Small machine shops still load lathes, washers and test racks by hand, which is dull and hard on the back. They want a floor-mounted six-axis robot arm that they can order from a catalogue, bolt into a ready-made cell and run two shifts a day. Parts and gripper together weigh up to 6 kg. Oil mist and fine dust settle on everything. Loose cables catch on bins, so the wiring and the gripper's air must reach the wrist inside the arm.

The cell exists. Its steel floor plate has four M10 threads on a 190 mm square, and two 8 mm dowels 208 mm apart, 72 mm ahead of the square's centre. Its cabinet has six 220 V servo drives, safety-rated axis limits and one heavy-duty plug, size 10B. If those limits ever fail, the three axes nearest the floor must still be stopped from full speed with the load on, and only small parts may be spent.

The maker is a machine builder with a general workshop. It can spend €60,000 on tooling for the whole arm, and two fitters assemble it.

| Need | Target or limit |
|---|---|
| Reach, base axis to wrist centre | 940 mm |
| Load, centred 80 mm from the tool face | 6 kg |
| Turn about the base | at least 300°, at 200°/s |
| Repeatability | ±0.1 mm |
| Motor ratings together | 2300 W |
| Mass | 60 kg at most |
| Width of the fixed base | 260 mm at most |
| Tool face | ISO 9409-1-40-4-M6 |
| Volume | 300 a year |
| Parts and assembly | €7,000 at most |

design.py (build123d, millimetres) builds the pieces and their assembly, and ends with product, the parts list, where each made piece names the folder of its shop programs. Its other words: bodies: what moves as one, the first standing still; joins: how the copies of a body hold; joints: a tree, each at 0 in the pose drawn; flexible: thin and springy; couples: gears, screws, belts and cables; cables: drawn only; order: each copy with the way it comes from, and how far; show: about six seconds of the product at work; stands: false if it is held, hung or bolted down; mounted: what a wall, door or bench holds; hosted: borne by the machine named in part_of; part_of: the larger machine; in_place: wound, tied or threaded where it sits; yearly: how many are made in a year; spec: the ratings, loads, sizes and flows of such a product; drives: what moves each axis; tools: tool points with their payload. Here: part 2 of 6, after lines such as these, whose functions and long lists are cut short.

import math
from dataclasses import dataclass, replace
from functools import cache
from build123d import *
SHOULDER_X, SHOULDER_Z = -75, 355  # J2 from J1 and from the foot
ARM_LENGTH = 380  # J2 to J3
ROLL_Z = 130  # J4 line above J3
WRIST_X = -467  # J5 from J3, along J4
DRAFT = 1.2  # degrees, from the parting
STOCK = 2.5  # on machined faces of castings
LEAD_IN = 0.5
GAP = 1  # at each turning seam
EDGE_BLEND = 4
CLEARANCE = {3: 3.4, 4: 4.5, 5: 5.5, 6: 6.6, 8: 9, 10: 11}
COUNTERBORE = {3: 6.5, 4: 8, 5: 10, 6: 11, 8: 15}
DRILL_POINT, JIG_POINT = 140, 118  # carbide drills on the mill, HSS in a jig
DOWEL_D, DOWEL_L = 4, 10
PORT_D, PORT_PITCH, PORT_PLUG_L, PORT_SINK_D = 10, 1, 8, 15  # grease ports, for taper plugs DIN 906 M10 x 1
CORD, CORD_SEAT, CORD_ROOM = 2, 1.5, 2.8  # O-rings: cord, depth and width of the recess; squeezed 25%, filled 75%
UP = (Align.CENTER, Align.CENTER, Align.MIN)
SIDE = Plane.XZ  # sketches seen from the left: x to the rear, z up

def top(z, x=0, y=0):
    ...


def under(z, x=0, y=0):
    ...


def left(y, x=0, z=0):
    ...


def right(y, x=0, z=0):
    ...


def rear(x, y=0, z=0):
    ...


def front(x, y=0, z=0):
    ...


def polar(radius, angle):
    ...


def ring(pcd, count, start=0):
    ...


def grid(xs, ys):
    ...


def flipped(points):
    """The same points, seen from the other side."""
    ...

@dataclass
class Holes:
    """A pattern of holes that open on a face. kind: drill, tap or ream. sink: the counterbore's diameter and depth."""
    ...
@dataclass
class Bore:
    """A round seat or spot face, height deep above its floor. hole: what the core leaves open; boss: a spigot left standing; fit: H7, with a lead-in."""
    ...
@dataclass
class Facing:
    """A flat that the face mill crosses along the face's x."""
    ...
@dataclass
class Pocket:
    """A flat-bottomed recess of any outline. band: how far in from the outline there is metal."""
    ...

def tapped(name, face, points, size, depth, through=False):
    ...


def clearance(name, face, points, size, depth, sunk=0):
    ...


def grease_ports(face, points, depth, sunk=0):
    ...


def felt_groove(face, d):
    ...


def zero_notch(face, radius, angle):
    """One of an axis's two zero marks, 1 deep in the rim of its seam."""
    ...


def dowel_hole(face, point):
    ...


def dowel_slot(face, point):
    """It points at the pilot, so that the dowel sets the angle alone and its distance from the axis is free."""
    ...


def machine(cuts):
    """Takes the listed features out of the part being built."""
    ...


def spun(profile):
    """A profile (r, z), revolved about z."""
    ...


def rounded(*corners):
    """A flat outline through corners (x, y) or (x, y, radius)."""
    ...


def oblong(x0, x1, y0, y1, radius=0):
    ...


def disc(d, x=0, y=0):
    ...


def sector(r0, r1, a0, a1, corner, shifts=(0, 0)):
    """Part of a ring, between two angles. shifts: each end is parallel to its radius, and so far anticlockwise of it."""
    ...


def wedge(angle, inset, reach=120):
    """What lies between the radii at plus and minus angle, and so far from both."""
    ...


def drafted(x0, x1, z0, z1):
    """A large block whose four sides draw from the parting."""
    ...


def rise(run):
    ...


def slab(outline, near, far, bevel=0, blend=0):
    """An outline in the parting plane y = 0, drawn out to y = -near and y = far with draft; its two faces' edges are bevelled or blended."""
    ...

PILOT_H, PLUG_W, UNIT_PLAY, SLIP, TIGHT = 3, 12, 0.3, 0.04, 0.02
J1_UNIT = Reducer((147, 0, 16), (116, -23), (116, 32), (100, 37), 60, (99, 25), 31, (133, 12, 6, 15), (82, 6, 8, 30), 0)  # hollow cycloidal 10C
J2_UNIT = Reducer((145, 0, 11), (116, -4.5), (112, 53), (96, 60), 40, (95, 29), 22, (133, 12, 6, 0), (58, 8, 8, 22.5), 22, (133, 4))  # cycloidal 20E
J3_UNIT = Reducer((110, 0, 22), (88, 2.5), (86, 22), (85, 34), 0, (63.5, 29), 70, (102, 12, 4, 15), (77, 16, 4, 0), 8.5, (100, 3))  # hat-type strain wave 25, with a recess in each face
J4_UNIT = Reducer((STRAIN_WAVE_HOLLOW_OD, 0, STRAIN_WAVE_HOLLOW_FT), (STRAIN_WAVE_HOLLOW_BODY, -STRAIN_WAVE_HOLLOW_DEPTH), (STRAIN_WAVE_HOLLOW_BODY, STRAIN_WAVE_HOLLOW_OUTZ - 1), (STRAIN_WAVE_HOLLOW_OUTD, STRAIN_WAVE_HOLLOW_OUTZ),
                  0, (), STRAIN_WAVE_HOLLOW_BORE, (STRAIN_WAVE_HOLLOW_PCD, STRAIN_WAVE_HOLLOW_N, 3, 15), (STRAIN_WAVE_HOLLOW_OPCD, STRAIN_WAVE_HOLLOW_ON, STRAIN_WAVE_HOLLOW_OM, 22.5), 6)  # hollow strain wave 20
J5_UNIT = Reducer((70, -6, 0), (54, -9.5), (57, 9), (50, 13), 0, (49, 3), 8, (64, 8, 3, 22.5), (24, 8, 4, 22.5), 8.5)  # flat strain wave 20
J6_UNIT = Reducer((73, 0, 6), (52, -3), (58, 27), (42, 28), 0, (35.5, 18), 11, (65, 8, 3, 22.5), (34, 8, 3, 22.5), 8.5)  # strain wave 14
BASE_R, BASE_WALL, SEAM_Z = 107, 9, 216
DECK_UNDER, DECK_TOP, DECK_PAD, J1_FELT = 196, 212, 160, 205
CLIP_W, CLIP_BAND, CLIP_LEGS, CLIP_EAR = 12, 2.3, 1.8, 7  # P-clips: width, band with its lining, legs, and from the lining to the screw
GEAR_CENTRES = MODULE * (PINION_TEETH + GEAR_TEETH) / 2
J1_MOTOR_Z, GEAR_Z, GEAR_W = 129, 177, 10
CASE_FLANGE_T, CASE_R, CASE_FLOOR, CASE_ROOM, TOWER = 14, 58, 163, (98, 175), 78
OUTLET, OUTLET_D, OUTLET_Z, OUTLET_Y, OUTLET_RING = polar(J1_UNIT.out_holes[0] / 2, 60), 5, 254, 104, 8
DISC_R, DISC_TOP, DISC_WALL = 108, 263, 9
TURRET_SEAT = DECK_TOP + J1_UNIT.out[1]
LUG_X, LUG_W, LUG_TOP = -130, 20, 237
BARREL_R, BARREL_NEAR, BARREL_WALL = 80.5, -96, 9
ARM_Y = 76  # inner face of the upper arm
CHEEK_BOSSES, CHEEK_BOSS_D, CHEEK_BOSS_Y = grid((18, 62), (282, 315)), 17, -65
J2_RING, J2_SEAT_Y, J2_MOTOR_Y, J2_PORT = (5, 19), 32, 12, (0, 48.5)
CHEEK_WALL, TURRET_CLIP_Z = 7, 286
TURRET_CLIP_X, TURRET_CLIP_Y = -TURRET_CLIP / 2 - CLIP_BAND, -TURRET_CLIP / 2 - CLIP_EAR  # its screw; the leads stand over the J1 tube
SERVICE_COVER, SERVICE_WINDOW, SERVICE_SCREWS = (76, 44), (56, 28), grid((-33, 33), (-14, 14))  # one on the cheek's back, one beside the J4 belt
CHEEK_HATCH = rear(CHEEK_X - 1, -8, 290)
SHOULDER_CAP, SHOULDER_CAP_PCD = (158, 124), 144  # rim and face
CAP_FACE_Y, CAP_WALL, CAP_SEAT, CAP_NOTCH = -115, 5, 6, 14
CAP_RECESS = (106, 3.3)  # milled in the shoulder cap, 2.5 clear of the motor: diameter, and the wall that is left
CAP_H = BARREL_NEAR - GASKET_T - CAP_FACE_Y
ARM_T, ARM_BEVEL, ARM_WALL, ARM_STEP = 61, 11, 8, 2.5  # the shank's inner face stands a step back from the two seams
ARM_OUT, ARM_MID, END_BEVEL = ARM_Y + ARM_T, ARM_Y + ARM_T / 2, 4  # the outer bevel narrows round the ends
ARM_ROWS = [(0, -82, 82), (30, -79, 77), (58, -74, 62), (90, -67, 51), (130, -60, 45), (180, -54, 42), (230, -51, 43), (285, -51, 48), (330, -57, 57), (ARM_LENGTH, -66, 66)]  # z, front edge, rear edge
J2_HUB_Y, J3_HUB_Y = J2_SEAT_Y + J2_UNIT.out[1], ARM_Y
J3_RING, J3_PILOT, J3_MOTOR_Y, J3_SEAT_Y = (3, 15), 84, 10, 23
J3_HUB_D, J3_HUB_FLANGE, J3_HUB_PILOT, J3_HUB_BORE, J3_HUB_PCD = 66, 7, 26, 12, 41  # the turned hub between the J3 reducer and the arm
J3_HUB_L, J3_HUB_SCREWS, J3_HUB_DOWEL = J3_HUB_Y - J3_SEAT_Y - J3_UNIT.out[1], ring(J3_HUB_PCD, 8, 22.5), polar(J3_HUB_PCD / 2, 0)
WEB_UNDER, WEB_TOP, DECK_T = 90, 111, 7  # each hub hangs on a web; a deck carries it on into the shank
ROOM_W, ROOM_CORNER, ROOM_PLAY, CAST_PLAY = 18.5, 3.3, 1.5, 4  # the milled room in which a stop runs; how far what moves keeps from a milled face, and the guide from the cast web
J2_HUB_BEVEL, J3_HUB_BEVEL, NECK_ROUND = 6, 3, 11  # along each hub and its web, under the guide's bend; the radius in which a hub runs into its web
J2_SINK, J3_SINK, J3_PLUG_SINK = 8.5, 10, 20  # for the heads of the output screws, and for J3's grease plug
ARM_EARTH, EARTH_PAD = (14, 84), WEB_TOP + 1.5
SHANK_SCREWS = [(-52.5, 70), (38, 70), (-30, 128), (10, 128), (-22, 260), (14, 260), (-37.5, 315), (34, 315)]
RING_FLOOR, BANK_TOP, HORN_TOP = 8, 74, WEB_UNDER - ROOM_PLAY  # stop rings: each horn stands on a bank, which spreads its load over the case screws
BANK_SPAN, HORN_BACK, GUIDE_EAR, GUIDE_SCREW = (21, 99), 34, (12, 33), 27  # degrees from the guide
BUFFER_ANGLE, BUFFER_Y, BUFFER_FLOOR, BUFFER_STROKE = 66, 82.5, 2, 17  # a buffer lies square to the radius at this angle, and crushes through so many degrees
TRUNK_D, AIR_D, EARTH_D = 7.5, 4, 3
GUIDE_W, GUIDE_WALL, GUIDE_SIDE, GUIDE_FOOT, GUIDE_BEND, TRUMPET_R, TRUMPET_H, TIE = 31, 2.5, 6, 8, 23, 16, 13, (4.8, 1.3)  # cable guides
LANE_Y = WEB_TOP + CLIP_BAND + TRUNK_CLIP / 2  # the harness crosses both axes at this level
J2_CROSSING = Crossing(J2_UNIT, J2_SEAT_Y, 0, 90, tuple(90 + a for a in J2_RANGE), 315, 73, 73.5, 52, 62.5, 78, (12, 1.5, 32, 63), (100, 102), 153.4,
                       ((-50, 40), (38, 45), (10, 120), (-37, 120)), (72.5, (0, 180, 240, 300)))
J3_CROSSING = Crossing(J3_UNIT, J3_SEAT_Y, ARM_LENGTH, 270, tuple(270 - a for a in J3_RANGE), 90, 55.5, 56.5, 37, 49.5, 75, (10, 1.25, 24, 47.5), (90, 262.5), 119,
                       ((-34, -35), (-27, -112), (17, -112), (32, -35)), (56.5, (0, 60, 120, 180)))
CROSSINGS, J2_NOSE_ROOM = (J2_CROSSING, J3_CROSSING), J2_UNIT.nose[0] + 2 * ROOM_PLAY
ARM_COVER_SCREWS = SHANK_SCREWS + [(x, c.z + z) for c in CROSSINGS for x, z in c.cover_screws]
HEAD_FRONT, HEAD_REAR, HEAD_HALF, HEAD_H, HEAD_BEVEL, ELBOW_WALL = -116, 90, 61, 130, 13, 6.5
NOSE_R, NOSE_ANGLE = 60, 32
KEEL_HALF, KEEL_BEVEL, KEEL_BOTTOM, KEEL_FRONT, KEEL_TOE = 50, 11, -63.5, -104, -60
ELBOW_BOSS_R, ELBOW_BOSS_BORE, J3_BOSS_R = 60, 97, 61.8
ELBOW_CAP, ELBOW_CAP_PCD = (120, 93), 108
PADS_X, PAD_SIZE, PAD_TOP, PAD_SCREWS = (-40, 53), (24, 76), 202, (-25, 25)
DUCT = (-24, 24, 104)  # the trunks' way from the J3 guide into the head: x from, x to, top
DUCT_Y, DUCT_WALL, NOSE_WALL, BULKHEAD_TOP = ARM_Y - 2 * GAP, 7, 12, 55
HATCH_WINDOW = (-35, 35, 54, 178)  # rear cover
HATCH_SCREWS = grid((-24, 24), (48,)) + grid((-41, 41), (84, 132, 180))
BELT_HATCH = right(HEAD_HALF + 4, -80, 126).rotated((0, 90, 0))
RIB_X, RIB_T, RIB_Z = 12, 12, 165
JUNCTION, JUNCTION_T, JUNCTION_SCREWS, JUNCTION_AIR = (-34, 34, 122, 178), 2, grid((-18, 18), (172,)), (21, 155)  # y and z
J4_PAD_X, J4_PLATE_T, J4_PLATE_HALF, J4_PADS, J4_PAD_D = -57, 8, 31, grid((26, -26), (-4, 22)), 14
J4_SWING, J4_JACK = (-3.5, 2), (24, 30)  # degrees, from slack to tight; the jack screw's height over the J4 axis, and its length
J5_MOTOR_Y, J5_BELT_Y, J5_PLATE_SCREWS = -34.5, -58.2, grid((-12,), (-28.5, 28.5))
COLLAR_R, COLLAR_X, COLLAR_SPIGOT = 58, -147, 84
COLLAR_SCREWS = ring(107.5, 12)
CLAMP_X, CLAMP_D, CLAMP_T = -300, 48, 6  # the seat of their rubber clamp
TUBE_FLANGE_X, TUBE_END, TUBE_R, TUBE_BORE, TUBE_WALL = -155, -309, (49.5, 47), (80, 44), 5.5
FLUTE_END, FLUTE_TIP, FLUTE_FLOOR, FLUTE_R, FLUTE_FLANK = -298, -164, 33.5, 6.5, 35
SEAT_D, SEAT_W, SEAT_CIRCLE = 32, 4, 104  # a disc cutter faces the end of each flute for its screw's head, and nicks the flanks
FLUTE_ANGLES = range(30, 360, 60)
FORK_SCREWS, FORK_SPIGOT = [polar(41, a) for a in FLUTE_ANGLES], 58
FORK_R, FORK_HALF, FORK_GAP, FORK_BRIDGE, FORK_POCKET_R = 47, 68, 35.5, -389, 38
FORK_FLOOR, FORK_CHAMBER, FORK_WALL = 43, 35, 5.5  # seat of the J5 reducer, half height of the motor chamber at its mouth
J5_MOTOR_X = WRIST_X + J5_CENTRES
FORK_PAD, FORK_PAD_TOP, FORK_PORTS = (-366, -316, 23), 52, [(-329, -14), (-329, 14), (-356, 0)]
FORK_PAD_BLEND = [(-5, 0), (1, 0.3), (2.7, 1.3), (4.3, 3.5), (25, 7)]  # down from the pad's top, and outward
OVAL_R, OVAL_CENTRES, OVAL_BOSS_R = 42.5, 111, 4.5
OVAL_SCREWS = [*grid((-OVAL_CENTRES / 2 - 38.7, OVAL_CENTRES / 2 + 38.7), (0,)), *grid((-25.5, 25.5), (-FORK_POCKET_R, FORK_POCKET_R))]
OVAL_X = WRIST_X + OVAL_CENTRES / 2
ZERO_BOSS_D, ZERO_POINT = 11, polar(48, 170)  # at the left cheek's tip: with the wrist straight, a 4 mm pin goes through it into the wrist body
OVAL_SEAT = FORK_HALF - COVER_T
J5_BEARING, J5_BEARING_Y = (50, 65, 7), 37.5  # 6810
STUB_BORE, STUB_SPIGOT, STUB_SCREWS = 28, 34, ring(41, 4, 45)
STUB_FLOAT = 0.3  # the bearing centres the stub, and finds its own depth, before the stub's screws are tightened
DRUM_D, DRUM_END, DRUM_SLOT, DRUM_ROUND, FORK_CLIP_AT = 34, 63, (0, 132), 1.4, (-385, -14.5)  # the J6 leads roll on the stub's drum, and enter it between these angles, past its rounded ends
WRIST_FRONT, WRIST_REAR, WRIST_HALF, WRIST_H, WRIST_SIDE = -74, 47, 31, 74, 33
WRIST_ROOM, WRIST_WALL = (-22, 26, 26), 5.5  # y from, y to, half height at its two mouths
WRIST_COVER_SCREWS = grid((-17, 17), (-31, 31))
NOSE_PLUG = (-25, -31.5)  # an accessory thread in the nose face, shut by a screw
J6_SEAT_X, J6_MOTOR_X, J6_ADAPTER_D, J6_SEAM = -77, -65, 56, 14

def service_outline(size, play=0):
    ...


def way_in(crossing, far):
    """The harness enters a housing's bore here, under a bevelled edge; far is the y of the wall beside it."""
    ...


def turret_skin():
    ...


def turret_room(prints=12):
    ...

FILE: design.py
TURRET_CUTS = [
    Bore("skirt", under(SEAM_Z + GAP), 2 * DISC_R + 4, 2 * STOCK + 0.5, hole=2 * (DISC_R - DISC_WALL) - 1),
    Facing("underside of the lug", under(SEAM_Z + GAP, LUG_X + 10).rotated((0, 0, 90)), 2 * LUG_W, 40),
    Bore("J1 seat", under(TURRET_SEAT), 114, STOCK, hole=J1_UNIT.pilot - 2 * STOCK),
    Bore("J1 pilot", under(TURRET_SEAT + 11), J1_UNIT.pilot, 11, hole=J1_UNIT.pilot - 2 * STOCK, fit=True),
    tapped("J1 output screws", under(TURRET_SEAT), flipped(J1_UNIT.out_points), 8, 14),
    dowel_slot(under(TURRET_SEAT), J1_UNIT.dowel),
    zero_notch(under(SEAM_Z + GAP), DISC_R, 90),
    Holes("grease outlet", under(TURRET_SEAT), flipped([OUTLET]), OUTLET_D, OUTLET_Z - TURRET_SEAT + 2, sink=(OUTLET_RING + 2 * CORD_ROOM, CORD_SEAT)),
    Bore("barrel end", right(ARM_Y - GAP, SHOULDER_X, SHOULDER_Z), 2 * BARREL_R + 2, STOCK, hole=140),
    Bore("J2 seat", right(J2_RING[1], SHOULDER_X, SHOULDER_Z), J2_UNIT.flange[0] + 1, ARM_Y - GAP - J2_RING[1], hole=J2_UNIT.back[0] - 2 * STOCK),
    Bore("J2 pilot", right(J2_RING[0] - 2, SHOULDER_X, SHOULDER_Z), J2_UNIT.back[0], J2_RING[1] - J2_RING[0] + 2, hole=J2_UNIT.back[0] - 2 * STOCK, fit=True),
    tapped("J2 case screws", right(J2_RING[1], SHOULDER_X, SHOULDER_Z), J2_UNIT.case_points, 6, 15, True),
    zero_notch(right(ARM_Y - GAP, SHOULDER_X, SHOULDER_Z), BARREL_R - rise(ARM_Y), 180),
    Holes("outlet plug", right(OUTLET_Y + 3, OUTLET[0], OUTLET_Z), [(0, 0)], PORT_D, PORT_PLUG_L + 5, "tap", sink=(PORT_D + 2, 3), fine=PORT_PITCH),
    Holes("way to the outlet plug", right(OUTLET_Y, OUTLET[0], OUTLET_Z), [(0, 0)], OUTLET_D, OUTLET_Y - OUTLET[1], point=JIG_POINT),
    Pocket("service cover's seat", CHEEK_HATCH, service_outline(SERVICE_COVER, 0.5), 3),
    tapped("service cover screws", CHEEK_HATCH, SERVICE_SCREWS, 4, 7, True),
    Holes("clip screw", rear(TURRET_CLIP_X), [(TURRET_CLIP_Y, TURRET_CLIP_Z)], 5, 10, "tap", point=JIG_POINT),
    Bore("cap face", left(BARREL_NEAR, SHOULDER_X, SHOULDER_Z), 2 * BARREL_R + 2, STOCK, hole=SHOULDER_CAP_PCD - 13),
    tapped("cap screws", left(BARREL_NEAR, SHOULDER_X, SHOULDER_Z), ring(SHOULDER_CAP_PCD, 4), 4, 9),
    tapped("accessory bosses", left(CHEEK_BOSS_Y), CHEEK_BOSSES, 6, 7),
]


def make_turret():
    with BuildPart() as turret:
        add(turret_skin())
        add(turret_room(), mode=Mode.SUBTRACT)
        machine(TURRET_CUTS)
    return turret.part


# ---------------------------------------------------------------- motor caps
def cap_skin(rim, face):
    with BuildPart() as skin:
        with BuildSketch(Plane.XZ):
            add(rounded((0, -STOCK), (rim / 2, -STOCK), (rim / 2 - 0.2, 4, 5), (face / 2, CAP_H, 3), (0, CAP_H)))
        revolve(axis=Axis.Z)
    return skin.part


def cap_room(face, prints=12):
    with BuildPart() as room:
        with BuildSketch(Plane.XZ):
            add(rounded((0, -prints), (face / 2 + 1, -prints), (face / 2 + 2, -STOCK), (face / 2 - 3, CAP_H - CAP_WALL, 4), (0, CAP_H - CAP_WALL)))
        revolve(axis=Axis.Z)
    return room.part


def cap_cuts(rim, face, pcd, recess=None):
    notch = rounded((pcd / 2 - CAP_NOTCH / 2 + 1.5, -CAP_NOTCH / 2, CAP_NOTCH / 2 - 0.5), (rim / 2 + 9, -CAP_NOTCH / 2 - 5, 5.5), (rim / 2 + 9, CAP_NOTCH / 2 + 5, 5.5), (pcd / 2 - CAP_NOTCH / 2 + 1.5, CAP_NOTCH / 2, CAP_NOTCH / 2 - 0.5))
    return [Bore("joint face", under(0), rim + 4, STOCK, hole=face - 2),
            *([Bore("room for the motor", under(CAP_H - recess[1]), recess[0], CAP_WALL - recess[1] + 0.5)] if recess else []),
            *[Pocket("screw notch", top(CAP_SEAT), Rot(0, 0, 90 * k) * notch, CAP_H - CAP_SEAT) for k in range(4)],
            clearance("cap screws", top(CAP_SEAT), ring(pcd, 4), 4, CAP_SEAT)]


def make_cap(size, pcd, recess=None):
    with BuildPart() as cap:
        add(cap_skin(*size))
        add(cap_room(size[1]), mode=Mode.SUBTRACT)
        machine(cap_cuts(*size, pcd, recess))
    return cap.part


def make_shoulder_cap():
    return make_cap(SHOULDER_CAP, SHOULDER_CAP_PCD, CAP_RECESS)


def make_elbow_cap():
    return make_cap(ELBOW_CAP, ELBOW_CAP_PCD)


# ---------------------------------------------------------------- upper arm
def arm_outline(y, shank, ends):
    """The arm seen from the side at y, drawn in by so much along the shank and round the two ends."""
    inset = lambda z: ends + (shank - ends) * min(1, z / 90, (ARM_LENGTH - z) / 90)
    edges = [Edge.make_spline([Vector(row[side] + way * inset(row[0]), y, row[0]) for row in ARM_ROWS], [(0, 0, 1), (0, 0, 1)], parameters=[row[0] for row in ARM_ROWS], scale=False) for side, way in ((1, 1), (2, -1))]
    for (z, _, r), way in ((ARM_ROWS[0], -1), (ARM_ROWS[-1], 1)):
        edges.append(Edge.make_three_point_arc((ends - r, y, z), (0, y, z + way * (r - ends)), (r - ends, y, z)))
    return Wire(edges)


def seam_ring(row, way):
    """The raised ring round one of the arm's two seams, blended into the shank."""
    z, _, r = row
    wires = []
    for y, inset, blend in ((ARM_Y - STOCK, 2, 0.01), (ARM_Y + 0.3, 1.55, 0.1), (ARM_Y + ARM_STEP - 0.7, 1.3, 1), (ARM_Y + ARM_STEP + 0.1, 1.15, 3), (ARM_Y + ARM_BEVEL, 0.9, 3)):
        face = left(y, 0, z).rotated((0, 90 - 90 * way, 0))
        wires.append(Wire([Edge.make_ellipse(r - inset, r - inset + blend, face, 0, 180), Edge.make_circle(r - inset, face, 180, 360)]))
    return Solid.make_loft(wires, ruled=True)


@cache
def arm_skin():
    lean, over = rise(ARM_T / 2 - ARM_BEVEL), (ARM_BEVEL + STOCK) / ARM_BEVEL
    layers = [(ARM_Y + ARM_STEP, ARM_BEVEL - ARM_STEP, 0.8), (ARM_Y + ARM_BEVEL, 0, 0), (ARM_MID, -lean, -lean), (ARM_OUT - ARM_BEVEL, 0, 0), (ARM_OUT + STOCK, ARM_BEVEL * over, END_BEVEL * over)]
    with BuildPart() as skin:
        add(Solid.make_loft([arm_outline(*layer) for layer in layers], ruled=True))
        add([seam_ring(ARM_ROWS[0], 1), seam_ring(ARM_ROWS[-1], -1)])
    return skin.part


def arm_window(crossing):
    """The opening under the arm's cover, from a hub to its clip, with a boss at each screw."""
    with BuildSketch(mode=Mode.PRIVATE) as window:
        Circle(crossing.room)
        add(rounded(*[(*corner, 6) for corner in crossing.window]))
        with Locations(*crossing.cover_screws):
            Circle(4.5, mode=Mode.SUBTRACT)
    return Pos(0, crossing.z) * window.face()


def arm_web(crossing, bevel):
    """A solid hub and the web that it hangs on. They leave an arc slot, in which the cable guide travels until a buffer is crushed flat; its bend passes over their bevel."""
    face = left(WEB_TOP, 0, crossing.z)
    with BuildSketch(mode=Mode.PRIVATE) as outline:
        Circle(crossing.hub)
        add(wedge(crossing.lug - BUFFER_STROKE, GUIDE_W / 2 + GUIDE_WALL + CAST_PLAY))
        fillet(outline.vertices().filter_by(lambda v: abs(Vector(v).length - crossing.hub) < 0.01), NECK_ROUND)
        Circle(crossing.room + DECK_T / 2, mode=Mode.INTERSECT)
    with BuildPart(mode=Mode.PRIVATE) as web:
        extrude(face * Rot(0, 0, crossing.web) * outline.face(), amount=WEB_TOP - WEB_UNDER + STOCK)
        chamfer(web.faces().sort_by(Axis.Y)[-1].edges().filter_by(lambda e: (e @ 0.5 - face.origin).length < crossing.room), bevel)
    return web.part


def stop_lug(crossing, inner):
    """Under the web, as cast: with stock on both flanks."""
    with BuildSketch(mode=Mode.PRIVATE) as lug:
        add(wedge(crossing.lug - BUFFER_ANGLE, crossing.buffer[2] / 2 - STOCK))
        Circle(crossing.room + DECK_T / 2, mode=Mode.INTERSECT)
        Circle(inner, mode=Mode.SUBTRACT)
    return Rot(0, 0, crossing.web) * lug.face()


def stop_room(crossing, corner=ROOM_CORNER):
    """What is milled round a hub for the horns and buffers, from one flank of the lug to the other."""
    flank, half = crossing.lug - BUFFER_ANGLE, crossing.buffer[2] / 2
    return sector(crossing.room - ROOM_W, crossing.room, crossing.web + flank, crossing.web + 360 - flank, corner, (-half, half))


@cache
def arm_room(prints=12):
    """The shank is a closed box; the core leaves it by the two hubs."""
    near, far, bevel, face, raw = ARM_Y + ARM_STEP + ARM_WALL - 1, ARM_OUT - ARM_WALL, 7, ARM_Y - STOCK, WEB_UNDER - STOCK
    with BuildPart() as room:
        add(Solid.make_loft([arm_outline(y, ARM_WALL + step, 20 + step) for y, step in ((near, bevel - 2), (near + bevel - 2, 0), (far - bevel, 0), (far, bevel))], ruled=True))
        for c, hub_bevel in zip(CROSSINGS, (J2_HUB_BEVEL, J3_HUB_BEVEL)):
            seam, reach = (lambda y: left(y, 0, c.z)), math.copysign(c.clip[0] + CLIP_W, 180 - c.shank)
            extrude(seam(WEB_TOP) * disc(2 * (c.room + DECK_T)), amount=WEB_TOP - ARM_Y, mode=Mode.SUBTRACT)  # the wall under the web's rim
            extrude(seam(WEB_TOP) * oblong(-100, 100, *sorted((0, reach))), amount=DECK_T, mode=Mode.SUBTRACT)  # deck
            extrude(seam(ARM_OUT - 18) * disc(2 * (c.room + ROOM_PLAY)), amount=ARM_OUT - 18 - raw)
            extrude(seam(raw) * disc(2 * (c.room - STOCK)), amount=raw - ARM_Y + prints)
            extrude(left(ARM_OUT + prints) * arm_window(c), amount=prints + 18)
            add(arm_web(c, hub_bevel), mode=Mode.SUBTRACT)
            extrude(seam(raw) * stop_lug(c, (J2_NOSE_ROOM if c is J2_CROSSING else J3_HUB_D) / 2 - STOCK), amount=raw - face, mode=Mode.SUBTRACT)
            with Locations(Plane(c.clip_place).offset(-DECK_T)):
                Cone(7, 5.5, 9, rotation=(180, 0, 0), align=UP, mode=Mode.SUBTRACT)
        extrude(left(raw, 0, ARM_LENGTH) * disc(J3_HUB_D + 1), amount=raw - face, mode=Mode.SUBTRACT)
        add(right(0, *ARM_EARTH).location * spun([(0, WEB_TOP - DECK_T - 4), (6, WEB_TOP - DECK_T - 4, 1), (6, EARTH_PAD + 1.5, 1), (0, EARTH_PAD + 1.5)]), mode=Mode.SUBTRACT)
    return room.part


ARM_MIDDLE = (ARM_LENGTH + ARM_ROWS[-1][2] - ARM_ROWS[0][2]) / 2
J2_HUB_FACE, J3_HUB_FACE = right(WEB_TOP), right(WEB_TOP, 0, ARM_LENGTH)
ARM_CUTS = [*[Facing("seam", left(ARM_Y, 0, z), 2 * r + 4, 2 * r + 4, STOCK + 0.5) for z, _, r in (ARM_ROWS[0], ARM_ROWS[-1])],
            Facing("outer face", right(ARM_OUT, 0, ARM_MIDDLE).rotated((0, 90, 0)), 540, 170, STOCK + 0.5),
            *[Pocket("room of the stop", left(WEB_UNDER, 0, c.z), stop_room(c), WEB_UNDER - ARM_Y, band=ROOM_W / 2) for c in CROSSINGS],
            Bore("room for the J2 reducer", left(WEB_UNDER), J2_NOSE_ROOM, WEB_UNDER - ARM_Y, hole=J2_UNIT.out[0]),
            Bore("J2 hub face", left(J2_HUB_Y), J2_UNIT.out[0] + 3, J2_HUB_Y - WEB_UNDER + STOCK),
            clearance("J2 output screws", J2_HUB_FACE, J2_UNIT.out_points, 8, WEB_TOP - J2_HUB_Y, sunk=J2_SINK),
            clearance("J3 output screws", left(J3_HUB_Y, 0, ARM_LENGTH), J3_HUB_SCREWS, 6, WEB_TOP - J3_HUB_Y),
            Bore("J3 screw seats", J3_HUB_FACE.offset(-J3_SINK), COUNTERBORE[6], J3_SINK, hole=CLEARANCE[6], points=J3_HUB_SCREWS),
            dowel_slot(left(J2_HUB_Y), J2_UNIT.dowel), dowel_hole(left(J3_HUB_Y, 0, ARM_LENGTH), J3_HUB_DOWEL),
            zero_notch(left(ARM_Y), ARM_ROWS[0][2] - 1.5, 180), zero_notch(left(ARM_Y, 0, ARM_LENGTH), ARM_ROWS[-1][2] - 1.5, 0),
            tapped("cover screws in the shank", right(ARM_OUT), flipped(SHANK_SCREWS), 4, ARM_WALL + 3, True),
            tapped("cover screws round the hubs", right(ARM_OUT), flipped(ARM_COVER_SCREWS[len(SHANK_SCREWS):]), 4, 8),
            tapped("clip screws", right(WEB_TOP), [(c.clip_place.position.X, -c.clip_place.position.Z) for c in CROSSINGS], 5, 10),
            Bore("earth pad", right(EARTH_PAD, *ARM_EARTH), 15, 2),  # left bare of paint
            tapped("earth screw", right(EARTH_PAD), flipped([ARM_EARTH]), 4, 8)]
for c, hub_y, hub_face, pilot, plug_sink in ((J2_CROSSING, J2_HUB_Y, J2_HUB_FACE, J2_UNIT.pilot, 0), (J3_CROSSING, J3_HUB_Y, J3_HUB_FACE, J3_HUB_PILOT, J3_PLUG_SINK)):
    ARM_CUTS += [Bore("output pilot", left(hub_y + PILOT_H + CORD_SEAT, 0, c.z), pilot, PILOT_H + CORD_SEAT, fit=True),  # an O-ring lies on its floor
                 felt_groove(left(ARM_Y, 0, c.z), c.felt),
                 grease_ports(hub_face, [(0, 0)], hub_face.origin.Y - hub_y - PILOT_H, plug_sink)]  # the input's end screw is reached through it too


def make_upper_arm():
    with BuildPart() as arm:
        add(arm_skin())
        add(arm_room(), mode=Mode.SUBTRACT)
        machine(ARM_CUTS)
    return arm.part


# ---------------------------------------------------------------- stop rings and cable guides
# Drawn about their joint's axis, with the guide on +x and the arm's y for z. The controller's safe limits end each move. Past them the arm's lug meets a buffer,
# a cup of soft steel that folds up against its horn and is then renewed. It bears the drive's peak torque and the arm's weight together without a set.
# J2: 13 kN through 18.5 take up 240 J; the loaded arm brings 215 at full speed and 238 in a free fall from upright, with what it drops in the stroke.
# J3: 9 kN through 14 take up 126 J; the loaded forearm brings 112. The first fold takes 17 and 12 kN, and bends the horns with 225 and 355 MPa, of 500.
def stop_ring(crossing):
    """Gives the profile and the cuts."""
    (r0, r1), floor, (pcd, _, size, _) = crossing.ring, crossing.floor, crossing.unit.holes
    low, half, wide, band = floor - RING_FLOOR, crossing.buffer[2] / 2, COUNTERBORE[size] / 2, (r0 - 11, r1 + 11)
    profile = [(r0, low, LEAD_IN), (r1, low, 0.3), (r1, HORN_TOP, 0.3), (r0, HORN_TOP, 0.3)]
    return profile, [Pocket("way of the guide", top(BANK_TOP), sector(*band, -HORN_BACK, HORN_BACK, 10.5), HORN_TOP - BANK_TOP, band=20),
                     Pocket("way of the lug", top(BANK_TOP), sector(*band, BUFFER_ANGLE, 360 - BUFFER_ANGLE, 10.5, (-half, half)), HORN_TOP - BANK_TOP, band=20),
                     Pocket("way of the harness", top(floor), sector(*band, -BANK_SPAN[0], BANK_SPAN[0], 10.5), BANK_TOP - floor, band=20),
                     Pocket("floor", top(floor), sector(*band, BANK_SPAN[1], 360 - BANK_SPAN[1], 10.5), BANK_TOP - floor, band=20),
                     *[Pocket("notch for a screw", top(floor), Rot(0, 0, a) * oblong(pcd / 2 - wide, r1 + 2 * wide, -wide, wide, wide - 0.2), BANK_TOP - floor, band=wide) for a in crossing.case_angles(BUFFER_ANGLE, BANK_SPAN[1])],
                     *[Pocket("tunnel over a screw", under(low + size + GAP), Rot(0, 0, a) * oblong(*band, -wide, wide, wide - 0.2), size + GAP, band=wide) for a in crossing.case_angles(HORN_BACK, BUFFER_ANGLE)],
                     clearance("case screws", under(low), crossing.ring_screws, size, RING_FLOOR),
                     tapped("guide screws", top(BANK_TOP), crossing.guide_screws, 4, 9.5),
                     *[Holes("buffer screw", flank, [(0, 0)], 3, 7, "tap", point=JIG_POINT) for flank in horn_flanks(crossing)]]


def horn_flanks(crossing):
    """Where the two buffers sit."""
    _, _, length, distance = crossing.buffer
    return [Plane((*polar(distance, way * BUFFER_ANGLE), BUFFER_Y), (0, 0, 1), (*polar(1, way * (BUFFER_ANGLE + 90)), 0)).offset(-length / 2) for way in (-1, 1)]


def buffer_profile(crossing):
    d, wall, length, _ = crossing.buffer
    return [(CLEARANCE[3] / 2, 0), (d / 2, 0, 0.3), (d / 2, length, 0.3), (d / 2 - wall, length), (d / 2 - wall, BUFFER_FLOOR), (CLEARANCE[3] / 2, BUFFER_FLOOR)]


def make_j2_stop_buffer():
    return make_turned(buffer_profile(J2_CROSSING))


def make_j3_stop_buffer():
    return make_turned(buffer_profile(J3_CROSSING))


def make_j2_stop_ring():
    return make_turned(*stop_ring(J2_CROSSING))


def make_j3_stop_ring():
    return make_turned(*stop_ring(J3_CROSSING))


def guide_bend(crossing):
    """The centre (x, z) about which the harness turns toward the axis."""
    return crossing.lane - GUIDE_BEND, LANE_Y - GUIDE_BEND


def tie_plane(crossing):
    """Across the channel, a little before the trumpet; y is up from the channel's floor."""
    (x, z), (dx, dz) = guide_bend(crossing), polar(1, 70)
    floor = GUIDE_BEND - TRUNK_D / 2
    return Plane((x + floor * dx, 0, z + floor * dz), (0, 1, 0), (dz, 0, -dx))

def make_guide(crossing):
    """A channel with two ears, which stand on the stop ring's banks. It ends in a trumpet, in which no trunk bends tighter than 2.6 diameters."""
    (x, z), floor, half, start = guide_bend(crossing), GUIDE_BEND - TRUNK_D / 2, GUIDE_W / 2, BANK_TOP
    inner, outer, level = floor - 2, floor + GUIDE_SIDE, z + floor

    def side_view(near, far):
        return SIDE * rounded((x + near, start), (x + far, start), (x + far, z + far, far - 0.01), (x - 1, z + far), (x - 1, z + near), (x + near, z + near, near - 0.01))

    with BuildPart() as guide:
        extrude(side_view(inner, outer), amount=half + GUIDE_WALL, both=True)
        for way in (-1, 1):
            extrude(top(start) * sector(crossing.ring[0] + 1, crossing.lane + 5, *sorted(way * a for a in GUIDE_EAR), 1.5), amount=GUIDE_FOOT)
        extrude(side_view(floor, outer + 12), amount=half, both=True, mode=Mode.SUBTRACT)
        with BuildSketch(top(level - 2, x)):  # the trumpet's floor
            add(oblong(-TRUMPET_R - 2, 0, -half - TRUMPET_R, half + TRUMPET_R))
            with Locations((0, half + TRUMPET_R), (0, -half - TRUMPET_R)):
                Circle(TRUMPET_R - GUIDE_WALL, mode=Mode.SUBTRACT)
        extrude(amount=2)
        chamfer(guide.edges().filter_by(Axis.Y).group_by(Axis.X)[0].sort_by(Axis.Z)[-1], 1)
        for way in (-1, 1):
            extrude(top(level - 2, x, way * (half + TRUMPET_R)) * sector(TRUMPET_R - GUIDE_WALL, TRUMPET_R, *sorted((-way * 85, -way * 205)), 1), amount=TRUMPET_H + 2)
        machine([clearance("", top(BANK_TOP + GUIDE_FOOT), crossing.guide_screws, 4, GUIDE_FOOT)])
        with Locations(*[(*point, BANK_TOP + GUIDE_FOOT) for point in crossing.guide_screws]):  # way for the screws' heads and key
            Cylinder(COUNTERBORE[4] / 2, 60, align=UP, mode=Mode.SUBTRACT)
    return guide.part


def make_j2_cable_guide():
    return make_guide(J2_CROSSING)


def make_j3_cable_guide():
    return make_guide(J3_CROSSING)


# ---------------------------------------------------------------- elbow housing
def head_body(inset=0):
    """The elbow's upper box with its conical nose."""
    stock = 0 if inset else STOCK + rise(HEAD_HALF)
    x0, x1, half = HEAD_FRONT + (NOSE_WALL if inset else -stock), HEAD_REAR + stock - inset - (2 if inset else 0), HEAD_H / 2 - inset
    slope = math.tan(math.radians(NOSE_ANGLE))
    r0 = NOSE_R - (stock + inset) * slope
    with BuildPart(mode=Mode.PRIVATE) as head:
        add(slab(oblong(x0 - 30, x1, ROLL_Z - half, ROLL_Z + half), HEAD_HALF - inset, HEAD_HALF - inset, bevel=HEAD_BEVEL - inset / 2))
        add(rear(x0, 0, ROLL_Z).location * spun([(0, -1), (r0 - slope, -1), (r0 + 100 * slope, 100), (130, 260), (0, 260)]), mode=Mode.INTERSECT)
        add(drafted(x0, 200, 0, 300), mode=Mode.INTERSECT)
        if not inset:
            fillet(head.edges().filter_by(lambda e: e.bounding_box().min.X > HEAD_FRONT - 1 and e.bounding_box().size.Y + abs(e.center().Y) > 0.1), EDGE_BLEND)
    return head.part


def keel_outline(inset=0):
    back = HEAD_REAR + (-inset - 2 if inset else STOCK + 0.5)
    high = ROLL_Z - HEAD_H / 2 + 28
    return rounded((KEEL_TOE + inset, KEEL_BOTTOM + inset, 34 - inset), (back, KEEL_BOTTOM + inset, 72 - inset), (back, high), (KEEL_FRONT + inset, high), (KEEL_FRONT + inset, high - 26))


@cache
def elbow_skin():
    near, far = -BARREL_NEAR + STOCK, ARM_Y - GAP + STOCK
    with BuildPart() as skin:
        add(slab(keel_outline(), KEEL_HALF, KEEL_HALF, bevel=KEEL_BEVEL))
        fillet(skin.edges().filter_by(lambda e: abs(e.center().Y) > 1 and e.bounding_box().size.Y < 0.1), EDGE_BLEND)
        add(head_body())
        with BuildSketch(Plane.XY):  # motor boss and reducer boss
            add(rounded((0, -near), (ELBOW_BOSS_R - 0.2, -near), (ELBOW_BOSS_R + 0.8, -KEEL_HALF + 0.5), (J3_BOSS_R + 1.4, 0), (J3_BOSS_R, far), (0, far)))
        revolve(axis=Axis.Y)
        rings = [Wire.make_circle(ELBOW_BOSS_R + more, left(-KEEL_HALF - out, 0, up)) for out, more, up in ((9, 0.3, 0), (3.6, 1.6, 0.6), (1, 3.6, 2), (-0.2, 6, 4.2), (-KEEL_HALF, 7.1, 4.2))]
        add([Solid.make_loft(rings[:4]), Solid.make_loft(rings[3:])])  # the boss's blend, which runs out at the bottom
        extrude(right(20) * oblong(DUCT[0] - 8, DUCT[1] + 8, -DUCT[2] - 8, 0, 14), amount=DUCT_Y - 20, taper=DRAFT)
        extrude(BELT_HATCH.offset(-14) * service_outline(SERVICE_COVER, 1), amount=14 + STOCK, taper=DRAFT)
        for x in PADS_X:
            pad = rounded((x - PAD_SIZE[0] / 2, -PAD_SIZE[1] / 2, 9), (x + PAD_SIZE[0] / 2, -PAD_SIZE[1] / 2, 2), (x + PAD_SIZE[0] / 2 + 1, 0), (x + PAD_SIZE[0] / 2, PAD_SIZE[1] / 2, 2), (x - PAD_SIZE[0] / 2, PAD_SIZE[1] / 2, 9), (x - PAD_SIZE[0] / 2 - 1, 0))
            extrude(under(PAD_TOP + 3) * pad, amount=PAD_TOP + 3 - ROLL_Z - HEAD_H / 2 + 2, taper=-10)
            fillet(skin.edges(Select.NEW), EDGE_BLEND)
        add(drafted(-200, 200, -200, PAD_TOP + STOCK), mode=Mode.INTERSECT)
    return skin.part


@cache
def elbow_room(prints=12):
    y0, y1, z0, z1 = HATCH_WINDOW
    pilot, seat = J3_PILOT / 2 - STOCK, J3_CROSSING.bore - STOCK
    with BuildPart() as room:
        add(slab(keel_outline(ELBOW_WALL), KEEL_HALF - ELBOW_WALL, KEEL_HALF - ELBOW_WALL, bevel=KEEL_BEVEL - 4))
        add(head_body(ELBOW_WALL))
        extrude(left(J3_RING[1] + STOCK) * oblong(-120, 120, -80, BULKHEAD_TOP), amount=J3_RING[1] + STOCK - J3_RING[0], mode=Mode.SUBTRACT)  # bulkhead with the J3 seat
        add(right(0).location * spun([(0, BARREL_NEAR - prints), (ELBOW_BOSS_BORE / 2, BARREL_NEAR - prints), (ELBOW_BOSS_BORE / 2, -20), (pilot, -20), (pilot, 30), (seat, 30), (seat, ARM_Y + prints), (0, ARM_Y + prints)]))
        extrude(right(26) * oblong(DUCT[0], DUCT[1], -DUCT[2], -10, 8), amount=DUCT_Y - DUCT_WALL - 26)
        add(way_in(J3_CROSSING, DUCT_Y - DUCT_WALL))
        extrude(BELT_HATCH.offset(-24) * service_outline(SERVICE_WINDOW), amount=24 + prints)
        low, high = (ROLL_Z + pad[1] for pad in J4_PADS[:2])
        for way in (-1, 1):  # the J4 motor's ledges
            ends = sorted((way * (J4_PADS[0][0] - J4_PAD_D / 2), way * (HEAD_HALF + 8)))
            extrude(rear(J4_PAD_X - 9) * oblong(*ends, low - 8, high + 8, 6), amount=8, mode=Mode.SUBTRACT)
        with Locations(*[rear(J4_PAD_X - 2, y, ROLL_Z + z) for y, z in J4_PADS]):
            Cone(J4_PAD_D / 2 - 0.2, J4_PAD_D / 2 - 1, 4, align=UP, mode=Mode.SUBTRACT)
        extrude(front(RIB_X) * oblong(-HEAD_HALF, HEAD_HALF, -ROLL_Z - HEAD_H / 2, -RIB_Z), amount=RIB_T, mode=Mode.SUBTRACT)
        add(front(HEAD_FRONT + 20, 0, ROLL_Z).location * spun([(0, 0), (J4_UNIT.back[0] / 2 - STOCK, 0), (J4_UNIT.back[0] / 2 - STOCK, 20 + prints), (0, 20 + prints)]))
        extrude(rear(HEAD_REAR - 16) * oblong(y0, y1, z0, z1, 10), amount=16 + prints)
    return room.part


ELBOW_CUTS = [
    Bore("reducer boss", right(ARM_Y - GAP), 2 * J3_BOSS_R + 4, STOCK, hole=104),
    Bore("J3 seat", right(J3_RING[1]), 2 * J3_CROSSING.bore, ARM_Y - GAP - J3_RING[1], hole=J3_PILOT - 2 * STOCK),
    Bore("J3 pilot", right(J3_RING[0] - 1), J3_PILOT, J3_RING[1] - J3_RING[0] + 1, hole=J3_PILOT - 2 * STOCK, fit=True),
    tapped("J3 case screws", right(J3_RING[1]), J3_UNIT.case_points, J3_UNIT.holes[2], J3_RING[1] - J3_RING[0] + 0.5, True),
    zero_notch(right(ARM_Y - GAP), J3_BOSS_R, 0),
    Facing("service cover's seat", BELT_HATCH, SERVICE_COVER[0] + 6, SERVICE_COVER[1] + 6, STOCK + 0.5),
    tapped("service cover screws", BELT_HATCH, SERVICE_SCREWS, 4, 7.5),
    tapped("jack screw", right(HEAD_HALF), [(J4_PAD_X + J4_PLATE_T / 2, -ROLL_Z - J4_JACK[0])], 5, ELBOW_WALL + 0.5, True),
    Bore("cap face", left(BARREL_NEAR), 2 * ELBOW_BOSS_R + 4, STOCK, hole=ELBOW_BOSS_BORE - 1),
    tapped("cap screws", left(BARREL_NEAR), ring(ELBOW_CAP_PCD, 4), 4, 9),
    Bore("J4 seat", front(HEAD_FRONT, 0, ROLL_Z), 2 * NOSE_R + 6, 6, hole=J4_UNIT.back[0] - 2 * STOCK),
    Bore("J4 pilot", front(HEAD_FRONT + 14, 0, ROLL_Z), J4_UNIT.back[0], 14, hole=J4_UNIT.back[0] - 2 * STOCK, fit=True),
    tapped("J4 case screws", front(HEAD_FRONT, 0, ROLL_Z), J4_UNIT.case_points, 3, 7.5),
    zero_notch(front(HEAD_FRONT, 0, ROLL_Z), NOSE_R, 180),
    Bore("motor pads", rear(J4_PAD_X, 0, ROLL_Z), J4_PAD_D, 2, points=J4_PADS),
    tapped("motor plate screws", rear(J4_PAD_X, 0, ROLL_Z), J4_PADS, 4, 9, True),
    tapped("junction screws", rear(RIB_X), JUNCTION_SCREWS, 4, RIB_T, True),
    Facing("rear face", rear(HEAD_REAR, 0, 85), 2 * HEAD_HALF + 6, 230),
    tapped("rear cover screws", rear(HEAD_REAR), HATCH_SCREWS, 4, 11, True),
    *[Facing("pad", top(PAD_TOP, x).rotated((0, 0, 90)), PAD_SIZE[1] + 4, 40, STOCK + 0.5) for x in PADS_X],
    tapped("accessory holes", top(PAD_TOP), grid(PADS_X, PAD_SCREWS), 5, 9),
]


def make_elbow_housing():
    with BuildPart() as elbow:
        add(elbow_skin())
        add(elbow_room(), mode=Mode.SUBTRACT)
        machine(ELBOW_CUTS)
    return elbow.part


# ---------------------------------------------------------------- forearm tube
def flute(angle, height=30, wall=0):
    """A groove that lets a fork screw in, with stock on its end; it runs out toward the collar. wall: with so much metal round it."""
    spread = math.tan(math.radians(FLUTE_FLANK))
    apex = FLUTE_FLOOR + FLUTE_R - (FLUTE_R + wall) / math.sin(math.radians(FLUTE_FLANK))
    section = rounded((apex, 0, FLUTE_R + wall), (apex + height, -height * spread), (apex + height, height * spread))
    return Rot(angle, 0, 0) * Solid.extrude(rear(FLUTE_END + STOCK) * section, (FLUTE_TIP - FLUTE_END - STOCK, TUBE_R[0] - FLUTE_FLOOR, 0))


@cache
def tube_skin():
    """Without the two flutes in the parting, which are cored."""
    start, end = COLLAR_X + STOCK, TUBE_END - PILOT_H - STOCK
    with BuildPart() as skin:
        with BuildSketch(Plane.XY):
            add(rounded((start + 3, 0), (start + 3, COLLAR_R), (TUBE_FLANGE_X - 1.5, COLLAR_R), (TUBE_FLANGE_X - 2.3, TUBE_R[0]), (TUBE_END - STOCK, TUBE_R[1]), (end - 1, FORK_SPIGOT / 2 + STOCK), (end - 1, 0)))
        revolve(axis=Axis.X)
        add(drafted(end, start + 1, -100, 100), mode=Mode.INTERSECT)
        add([flute(a) for a in (30, 150, 210, 330)], mode=Mode.SUBTRACT)
    return skin.part


@cache
def tube_room(prints=12):
    """It follows the flutes, so that the wall is even."""
    with BuildPart() as room:
        add(rear(0).location * spun([(0, FLUTE_END + SEAT_W + 3), (TUBE_R[1] - TUBE_WALL, FLUTE_END + SEAT_W + 3, 3), (TUBE_R[0] - TUBE_WALL, FLUTE_TIP - 6), (TUBE_BORE[0] / 2 - 1, FLUTE_TIP - 1), (0, FLUTE_TIP - 1)]))
        add([flute(a, wall=TUBE_WALL) for a in FLUTE_ANGLES], mode=Mode.SUBTRACT)
        add(rear(0).location * spun([(0, TUBE_END - prints), (TUBE_BORE[1] / 2, TUBE_END - prints), (TUBE_BORE[1] / 2, FLUTE_END), (TUBE_BORE[1] / 2 + 4, FLUTE_END + 8), (TUBE_BORE[0] / 2, TUBE_FLANGE_X - 12), (TUBE_BORE[0] / 2, COLLAR_X + prints), (0, COLLAR_X + prints)]))
    return room.part


TUBE_DOWEL, FORK_DOWEL = polar(53.5, 15), polar(38, 0)
TUBE_CUTS = [
    Bore("collar face", rear(COLLAR_X), 2 * COLLAR_R + 4, 4.5, hole=TUBE_BORE[0] - 1),
    Bore("collar pilot", rear(COLLAR_X - PILOT_H - 1), COLLAR_SPIGOT, PILOT_H + 1, hole=TUBE_BORE[0], fit=True),
    clearance("collar screws", rear(COLLAR_X), COLLAR_SCREWS, 4, COLLAR_X - TUBE_FLANGE_X + 2),
    dowel_hole(rear(COLLAR_X), *flipped([TUBE_DOWEL])),
    Bore("spigot end", front(TUBE_END - PILOT_H), FORK_SPIGOT + 24, 4, hole=TUBE_BORE[1] - 1),
    Bore("fork face and spigot", front(TUBE_END), 2 * TUBE_R[1] + 4, PILOT_H + 3.5, boss=FORK_SPIGOT - SLIP, fit=True),
    Bore("clamp seat", front(CLAMP_X), CLAMP_D, CLAMP_X - TUBE_END + PILOT_H, hole=TUBE_BORE[1] - 1, fit=True),
    clearance("fork screws", front(TUBE_END), FORK_SCREWS, 5, FLUTE_END - TUBE_END),
    Bore("fork screw seats", rear(FLUTE_END), SEAT_D, SEAT_W, points=[polar(SEAT_CIRCLE / 2, a) for a in FLUTE_ANGLES]),  # left bare of paint
    dowel_hole(front(TUBE_END), FORK_DOWEL),
    Bore("back of the flange", front(TUBE_FLANGE_X), 2 * COLLAR_R + 4, 2.5, boss=2 * TUBE_R[0] + 0.6),
]


def make_forearm_tube():
    with BuildPart() as tube:
        add(tube_skin())
        add([tube_room(), flute(90), flute(270)], mode=Mode.SUBTRACT)
        machine(TUBE_CUTS)
    return tube.part


# ---------------------------------------------------------------- wrist fork
def oval(radius):
    with BuildSketch(mode=Mode.PRIVATE) as outline:
        SlotCenterToCenter(OVAL_CENTRES, 2 * radius)
    return outline.face()


def oval_pocket():
    """The opening under an oval cover, with a boss at each screw."""
    with BuildSketch(mode=Mode.PRIVATE) as pocket:
        add(oval(FORK_POCKET_R))
        with Locations(*OVAL_SCREWS):
            Circle(OVAL_BOSS_R, mode=Mode.SUBTRACT)
    return pocket.face()


@cache
def fork_skin():
    def pad(down, out):
        x0, x1, half = FORK_PAD[0] - out, FORK_PAD[1] + out / 2, FORK_PAD[2] + out
        return (top(FORK_PAD_TOP - down) * rounded((x0, -half + 11, 9 + out), (x1, -half - 1, 12 + out), (x1 + 1, 0), (x1, half + 1, 12 + out), (x0, half - 11, 9 + out), (x0 - 1, 0))).outer_wire()

    with BuildPart() as skin:
        add(slab(Pos(OVAL_X, 0) * oval(FORK_R + rise(FORK_HALF)), FORK_HALF, FORK_HALF, blend=2))
        add(front(TUBE_END + STOCK).location * spun([(0, -2), (TUBE_R[1], -2), (TUBE_R[1] - 0.5, 45), (0, 45)]))  # neck
        fillet(skin.edges(Select.NEW), EDGE_BLEND)
        add(left(0, WRIST_X).location * Pos(*ZERO_POINT) * spun([(0, FORK_GAP - 1), (ZERO_BOSS_D / 2 + rise(FORK_HALF - FORK_GAP), FORK_GAP - 1), (ZERO_BOSS_D / 2, FORK_HALF, 1), (0, FORK_HALF)]))
        add(Solid.make_loft([pad(*level) for level in FORK_PAD_BLEND], ruled=True))
        add(drafted(WRIST_X - 100, TUBE_END + STOCK + 0.5, -100, FORK_PAD_TOP + STOCK), mode=Mode.INTERSECT)
    return skin.part


def fork_gap(prints=12):
    reach = FORK_R + prints
    return Solid.extrude(left(-FORK_GAP) * rounded((WRIST_X - reach, -reach), (FORK_BRIDGE + 12, -reach), (FORK_BRIDGE, -30, 20), (FORK_BRIDGE, 30, 20), (FORK_BRIDGE + 12, reach), (WRIST_X - reach, reach)), (0, 2 * FORK_GAP, 0))


@cache
def fork_room(prints=12):
    chamber = FORK_BRIDGE + 8
    with BuildPart() as room:
        for side in (left, right):
            floor = side(FORK_FLOOR * (1 if side is right else -1), OVAL_X)
            extrude(floor * oval(FORK_POCKET_R), amount=FORK_HALF - FORK_FLOOR + prints)
            extrude(floor * oval(FORK_R - FORK_WALL), amount=OVAL_SEAT - FORK_FLOOR - 4)  # under the cover's seat the wall is thin
            with Locations(*[floor.location * Pos(*point) for point in OVAL_SCREWS]):
                Cylinder(OVAL_BOSS_R, FORK_HALF - FORK_FLOOR + prints, align=UP, mode=Mode.SUBTRACT)
        with Locations(left(-FORK_FLOOR + 1, WRIST_X), right(FORK_FLOOR - 1, WRIST_X)):  # stock on the two J5 seats
            Cylinder(FORK_POCKET_R - 1, 1 + STOCK + 0.5, align=UP, mode=Mode.SUBTRACT)
        extrude(left(FORK_FLOOR + 1) * oblong(chamber, TUBE_END - 15, -FORK_CHAMBER, FORK_CHAMBER, 16), amount=FORK_FLOOR + 1 + 25)  # motor chamber
        low, high, back = FORK_WALL - FORK_R, FORK_CHAMBER - 3, TUBE_END - 16
        extrude(left(FORK_GAP) * rounded((chamber, low, 14), (back, low, 28), (back, high, 14), (chamber, high, 14)), amount=FORK_GAP + 25)
        extrude(left(0) * oblong(chamber + 1, TUBE_END - 18, -23, 23, 4), amount=FORK_FLOOR + 1)
        with Locations(front(TUBE_END + prints)):
            Cylinder(TUBE_BORE[1] / 2, prints + 24, align=UP)
        with Locations(left(FORK_FLOOR + 5, WRIST_X)):
            Cylinder(J5_UNIT.nose[0] / 2 - STOCK, 2 * FORK_FLOOR + 10, align=UP)
        add(fork_gap(prints))
        with Locations(right(FORK_GAP - 6, *FORK_CLIP_AT)):  # boss of the clip's screw
            Cylinder(6, FORK_FLOOR - FORK_GAP + 6, align=UP, mode=Mode.SUBTRACT)
    return room.part


def j5_plate_outline(play=0):
    return rounded((-21 - play, -35 - play, 6), (-3 + play, -35 - play, 6), (24 + play, -22 - play, 6), (24 + play, 22 + play, 6), (-3 + play, 35 + play, 6), (-21 - play, 35 + play, 6))


FORK_CUTS = [
    Pocket("left cover recess", left(-OVAL_SEAT, OVAL_X), oval(OVAL_R + 0.3), FORK_HALF - OVAL_SEAT, band=10),
    Bore("J5 seat", left(-FORK_FLOOR, WRIST_X), J5_UNIT.flange[0] + 0.6, OVAL_SEAT - FORK_FLOOR, hole=J5_UNIT.nose[0] - 2 * STOCK),
    Bore("J5 pilot", left(-FORK_GAP + 1, WRIST_X), J5_UNIT.nose[0], FORK_FLOOR - FORK_GAP + 1, hole=J5_UNIT.nose[0] - 2 * STOCK, fit=True),
    Pocket("motor plate seat", left(J5_MOTOR_Y, J5_MOTOR_X), j5_plate_outline(1.5), OVAL_SEAT + J5_MOTOR_Y),
    Holes("zero pin's hole", left(-FORK_HALF, WRIST_X), [ZERO_POINT], DOWEL_D, FORK_HALF - FORK_GAP, "ream", True, (7, 2)),
    tapped("left cover screws", left(-OVAL_SEAT, OVAL_X), OVAL_SCREWS, 4, 8.5),
    tapped("J5 case screws", left(-FORK_FLOOR, WRIST_X), J5_UNIT.case_points, 3, FORK_FLOOR - FORK_GAP, True),
    tapped("motor plate screws", left(J5_MOTOR_Y, J5_MOTOR_X), J5_PLATE_SCREWS, 4, 10, True),
    Pocket("right cover recess", right(OVAL_SEAT, OVAL_X), oval(OVAL_R + 0.3), FORK_HALF - OVAL_SEAT, band=10),
    Bore("bearing face", right(J5_BEARING_Y + J5_BEARING[2], WRIST_X), J5_BEARING[1] + 1.6, 2, hole=J5_UNIT.nose[0] - 2 * STOCK),
    Bore("bearing shoulder", right(FORK_GAP - 1, WRIST_X), J5_BEARING[1] - 4, J5_BEARING_Y + J5_BEARING[2] - FORK_GAP + 1, hole=J5_UNIT.nose[0] - 2 * STOCK),
    Bore("bearing seat", right(J5_BEARING_Y - STUB_FLOAT, WRIST_X), J5_BEARING[1] - TIGHT, J5_BEARING[2] + STUB_FLOAT, hole=J5_BEARING[1] - 4, fit=True),
    tapped("right cover screws", right(OVAL_SEAT, OVAL_X), OVAL_SCREWS, 4, 8.5),
    tapped("clip screw", right(FORK_FLOOR), flipped([FORK_CLIP_AT]), 5, 8),
    Bore("neck face", rear(TUBE_END), 2 * TUBE_R[1] + 12, STOCK + 1.5, hole=TUBE_BORE[1] - 1),
    Bore("neck pilot", rear(TUBE_END - PILOT_H - 1), FORK_SPIGOT, PILOT_H + 1, hole=TUBE_BORE[1], fit=True),
    tapped("neck screws", rear(TUBE_END), FORK_SCREWS, 5, 10.5),
    dowel_hole(rear(TUBE_END), FORK_DOWEL),
    Facing("port pad", top(FORK_PAD_TOP, (FORK_PAD[0] + FORK_PAD[1]) / 2), 56, 56, STOCK + 0.5),
    tapped("blind accessory holes", top(FORK_PAD_TOP), FORK_PORTS[:2], 5, 8),
    tapped("air port", top(FORK_PAD_TOP), FORK_PORTS[2:], 5, 22, True),
]


def make_wrist_fork():
    with BuildPart() as fork:
        add(fork_skin())
        add(fork_room(), mode=Mode.SUBTRACT)
        machine(FORK_CUTS)
    return fork.part


# ---------------------------------------------------------------- wrist body
@cache
def wrist_skin():
    with BuildPart() as skin:
        add(slab(oblong(WRIST_FRONT - STOCK - 0.7, WRIST_REAR + STOCK + 0.7, -WRIST_H / 2 - 0.5, WRIST_H / 2 + 0.5), WRIST_HALF, WRIST_HALF))
        chamfer(skin.edges().filter_by(Axis.X).filter_by(lambda e: abs(e.center().Y) > 1), 4)
        add(front(WRIST_FRONT).location * spun([(0, -16), (WRIST_HALF - 1, -16), (FORK_GAP - 1.5, -15), (J6_UNIT.flange[0] / 2, -7), (J6_UNIT.flange[0] / 2, 1.5), (0, 1.5)]))  # swelling round the J6 screws; it tapers to pass the cheeks
        for side, way in ((left, -1), (right, 1)):
            with Locations(side(way * (WRIST_HALF - 1))):
                Cone(32, 31, WRIST_SIDE + 2 - WRIST_HALF + 1, align=UP)
    return skin.part


@cache
def wrist_room(prints=12):
    y0, y1, half = WRIST_ROOM
    with BuildPart() as room:
        extrude(rear(WRIST_FRONT - prints) * oblong(y0, y1, -half, half, 10), amount=WRIST_REAR - WRIST_FRONT + 2 * prints)
        extrude(left(y1 - 1) * oblong(WRIST_FRONT + 16, WRIST_REAR - 13, WRIST_WALL - WRIST_H / 2, WRIST_H / 2 - WRIST_WALL, 5), amount=y1 - y0 - 2)  # between the screws the walls are thin
    return room.part


J5_OUT_Y = -FORK_FLOOR + J5_UNIT.out[1]
WRIST_CUTS = [
    Facing("nose face", front(WRIST_FRONT), WRIST_H + 4, WRIST_H + 4, 4),
    Bore("adapter pilot", front(J6_MOTOR_X + 1), J6_ADAPTER_D, J6_MOTOR_X + 1 - WRIST_FRONT, hole=42, fit=True),
    tapped("J6 case screws", front(WRIST_FRONT), J6_UNIT.case_points, 3, 8),
    tapped("accessory hole", front(WRIST_FRONT), flipped([NOSE_PLUG]), 3, 7),
    Facing("rear face", rear(WRIST_REAR), WRIST_H + 4, WRIST_H + 4, 4),
    tapped("cover screws", rear(WRIST_REAR), WRIST_COVER_SCREWS, 3, 7),
    Bore("left boss", left(-WRIST_SIDE), 68, STOCK),
    Holes("zero pin's hole", left(-WRIST_HALF), [ZERO_POINT], DOWEL_D, 5, "ream"),
    Bore("output pilot", left(J5_OUT_Y), J5_UNIT.out[0], WRIST_SIDE + J5_OUT_Y, fit=True),
    clearance("output screws", left(J5_OUT_Y), J5_UNIT.out_points, 4, WRIST_ROOM[0] - J5_OUT_Y),
    Bore("right boss", right(WRIST_SIDE), 68, STOCK),
    Bore("way for the stub", right(WRIST_ROOM[1] - 1), STUB_SPIGOT, WRIST_SIDE - WRIST_ROOM[1] + 1),
    Bore("seat of the output screws", right(J5_OUT_Y + 4), STUB_SPIGOT - 1.5, WRIST_ROOM[0] - J5_OUT_Y - 3),
    tapped("stub screws", right(WRIST_SIDE), STUB_SCREWS, 3, WRIST_SIDE - WRIST_ROOM[1] + 1, True),
]


def make_wrist_body():
    with BuildPart() as body:
        add(wrist_skin())
        add(wrist_room(), mode=Mode.SUBTRACT)
        machine(WRIST_CUTS)
    return body.part


# ---------------------------------------------------------------- J1 gear case and gears
@cache
def gear_case_skin():
    high, flange_z = DECK_UNDER + STOCK, DECK_UNDER - CASE_FLANGE_T - 1.5
    reach = high - J1_MOTOR_Z + STOCK
    half, rim = TOWER / 2 + rise(reach), BASE_R - BASE_WALL + 1
    with BuildPart() as skin:
        extrude(under(high, GEAR_CENTRES) * oblong(-half, half, -half, half, 6), amount=reach, taper=DRAFT)
        add(spun([(0, high), (rim, high), (rim - rise(reach), high - reach), (0, high - reach)]), mode=Mode.INTERSECT)
        with BuildSketch(Plane.XZ):
            add(rounded((0, high), (J1_UNIT.flange[0] / 2 + 0.3, high), (J1_UNIT.flange[0] / 2, flange_z, 1), (CASE_R + 0.4, flange_z, 2), (CASE_R, CASE_FLOOR, 5), (0, CASE_FLOOR)))
        revolve(axis=Axis.Z)
    return skin.part


def gear_case_room(prints=12):
    high, floor, r = DECK_UNDER + STOCK, CASE_ROOM[1] + 2, CASE_ROOM[0] / 2 - 2
    pinion = spun([(0, J1_MOTOR_Z - prints), (13, J1_MOTOR_Z - prints), (14, J1_MOTOR_Z - STOCK), (14, CASE_FLOOR), (10.5, CASE_FLOOR + 4), (10.5, J1_BACK_Z - 3), (0, J1_BACK_Z - 3)])
    return spun([(0, high + prints), (r - 1, high + prints), (r, high), (r - 1, floor, 3), (0, floor)]).fuse(Pos(GEAR_CENTRES, 0) * pinion)


J1_BACK_Z = DECK_TOP + J1_UNIT.back[1]
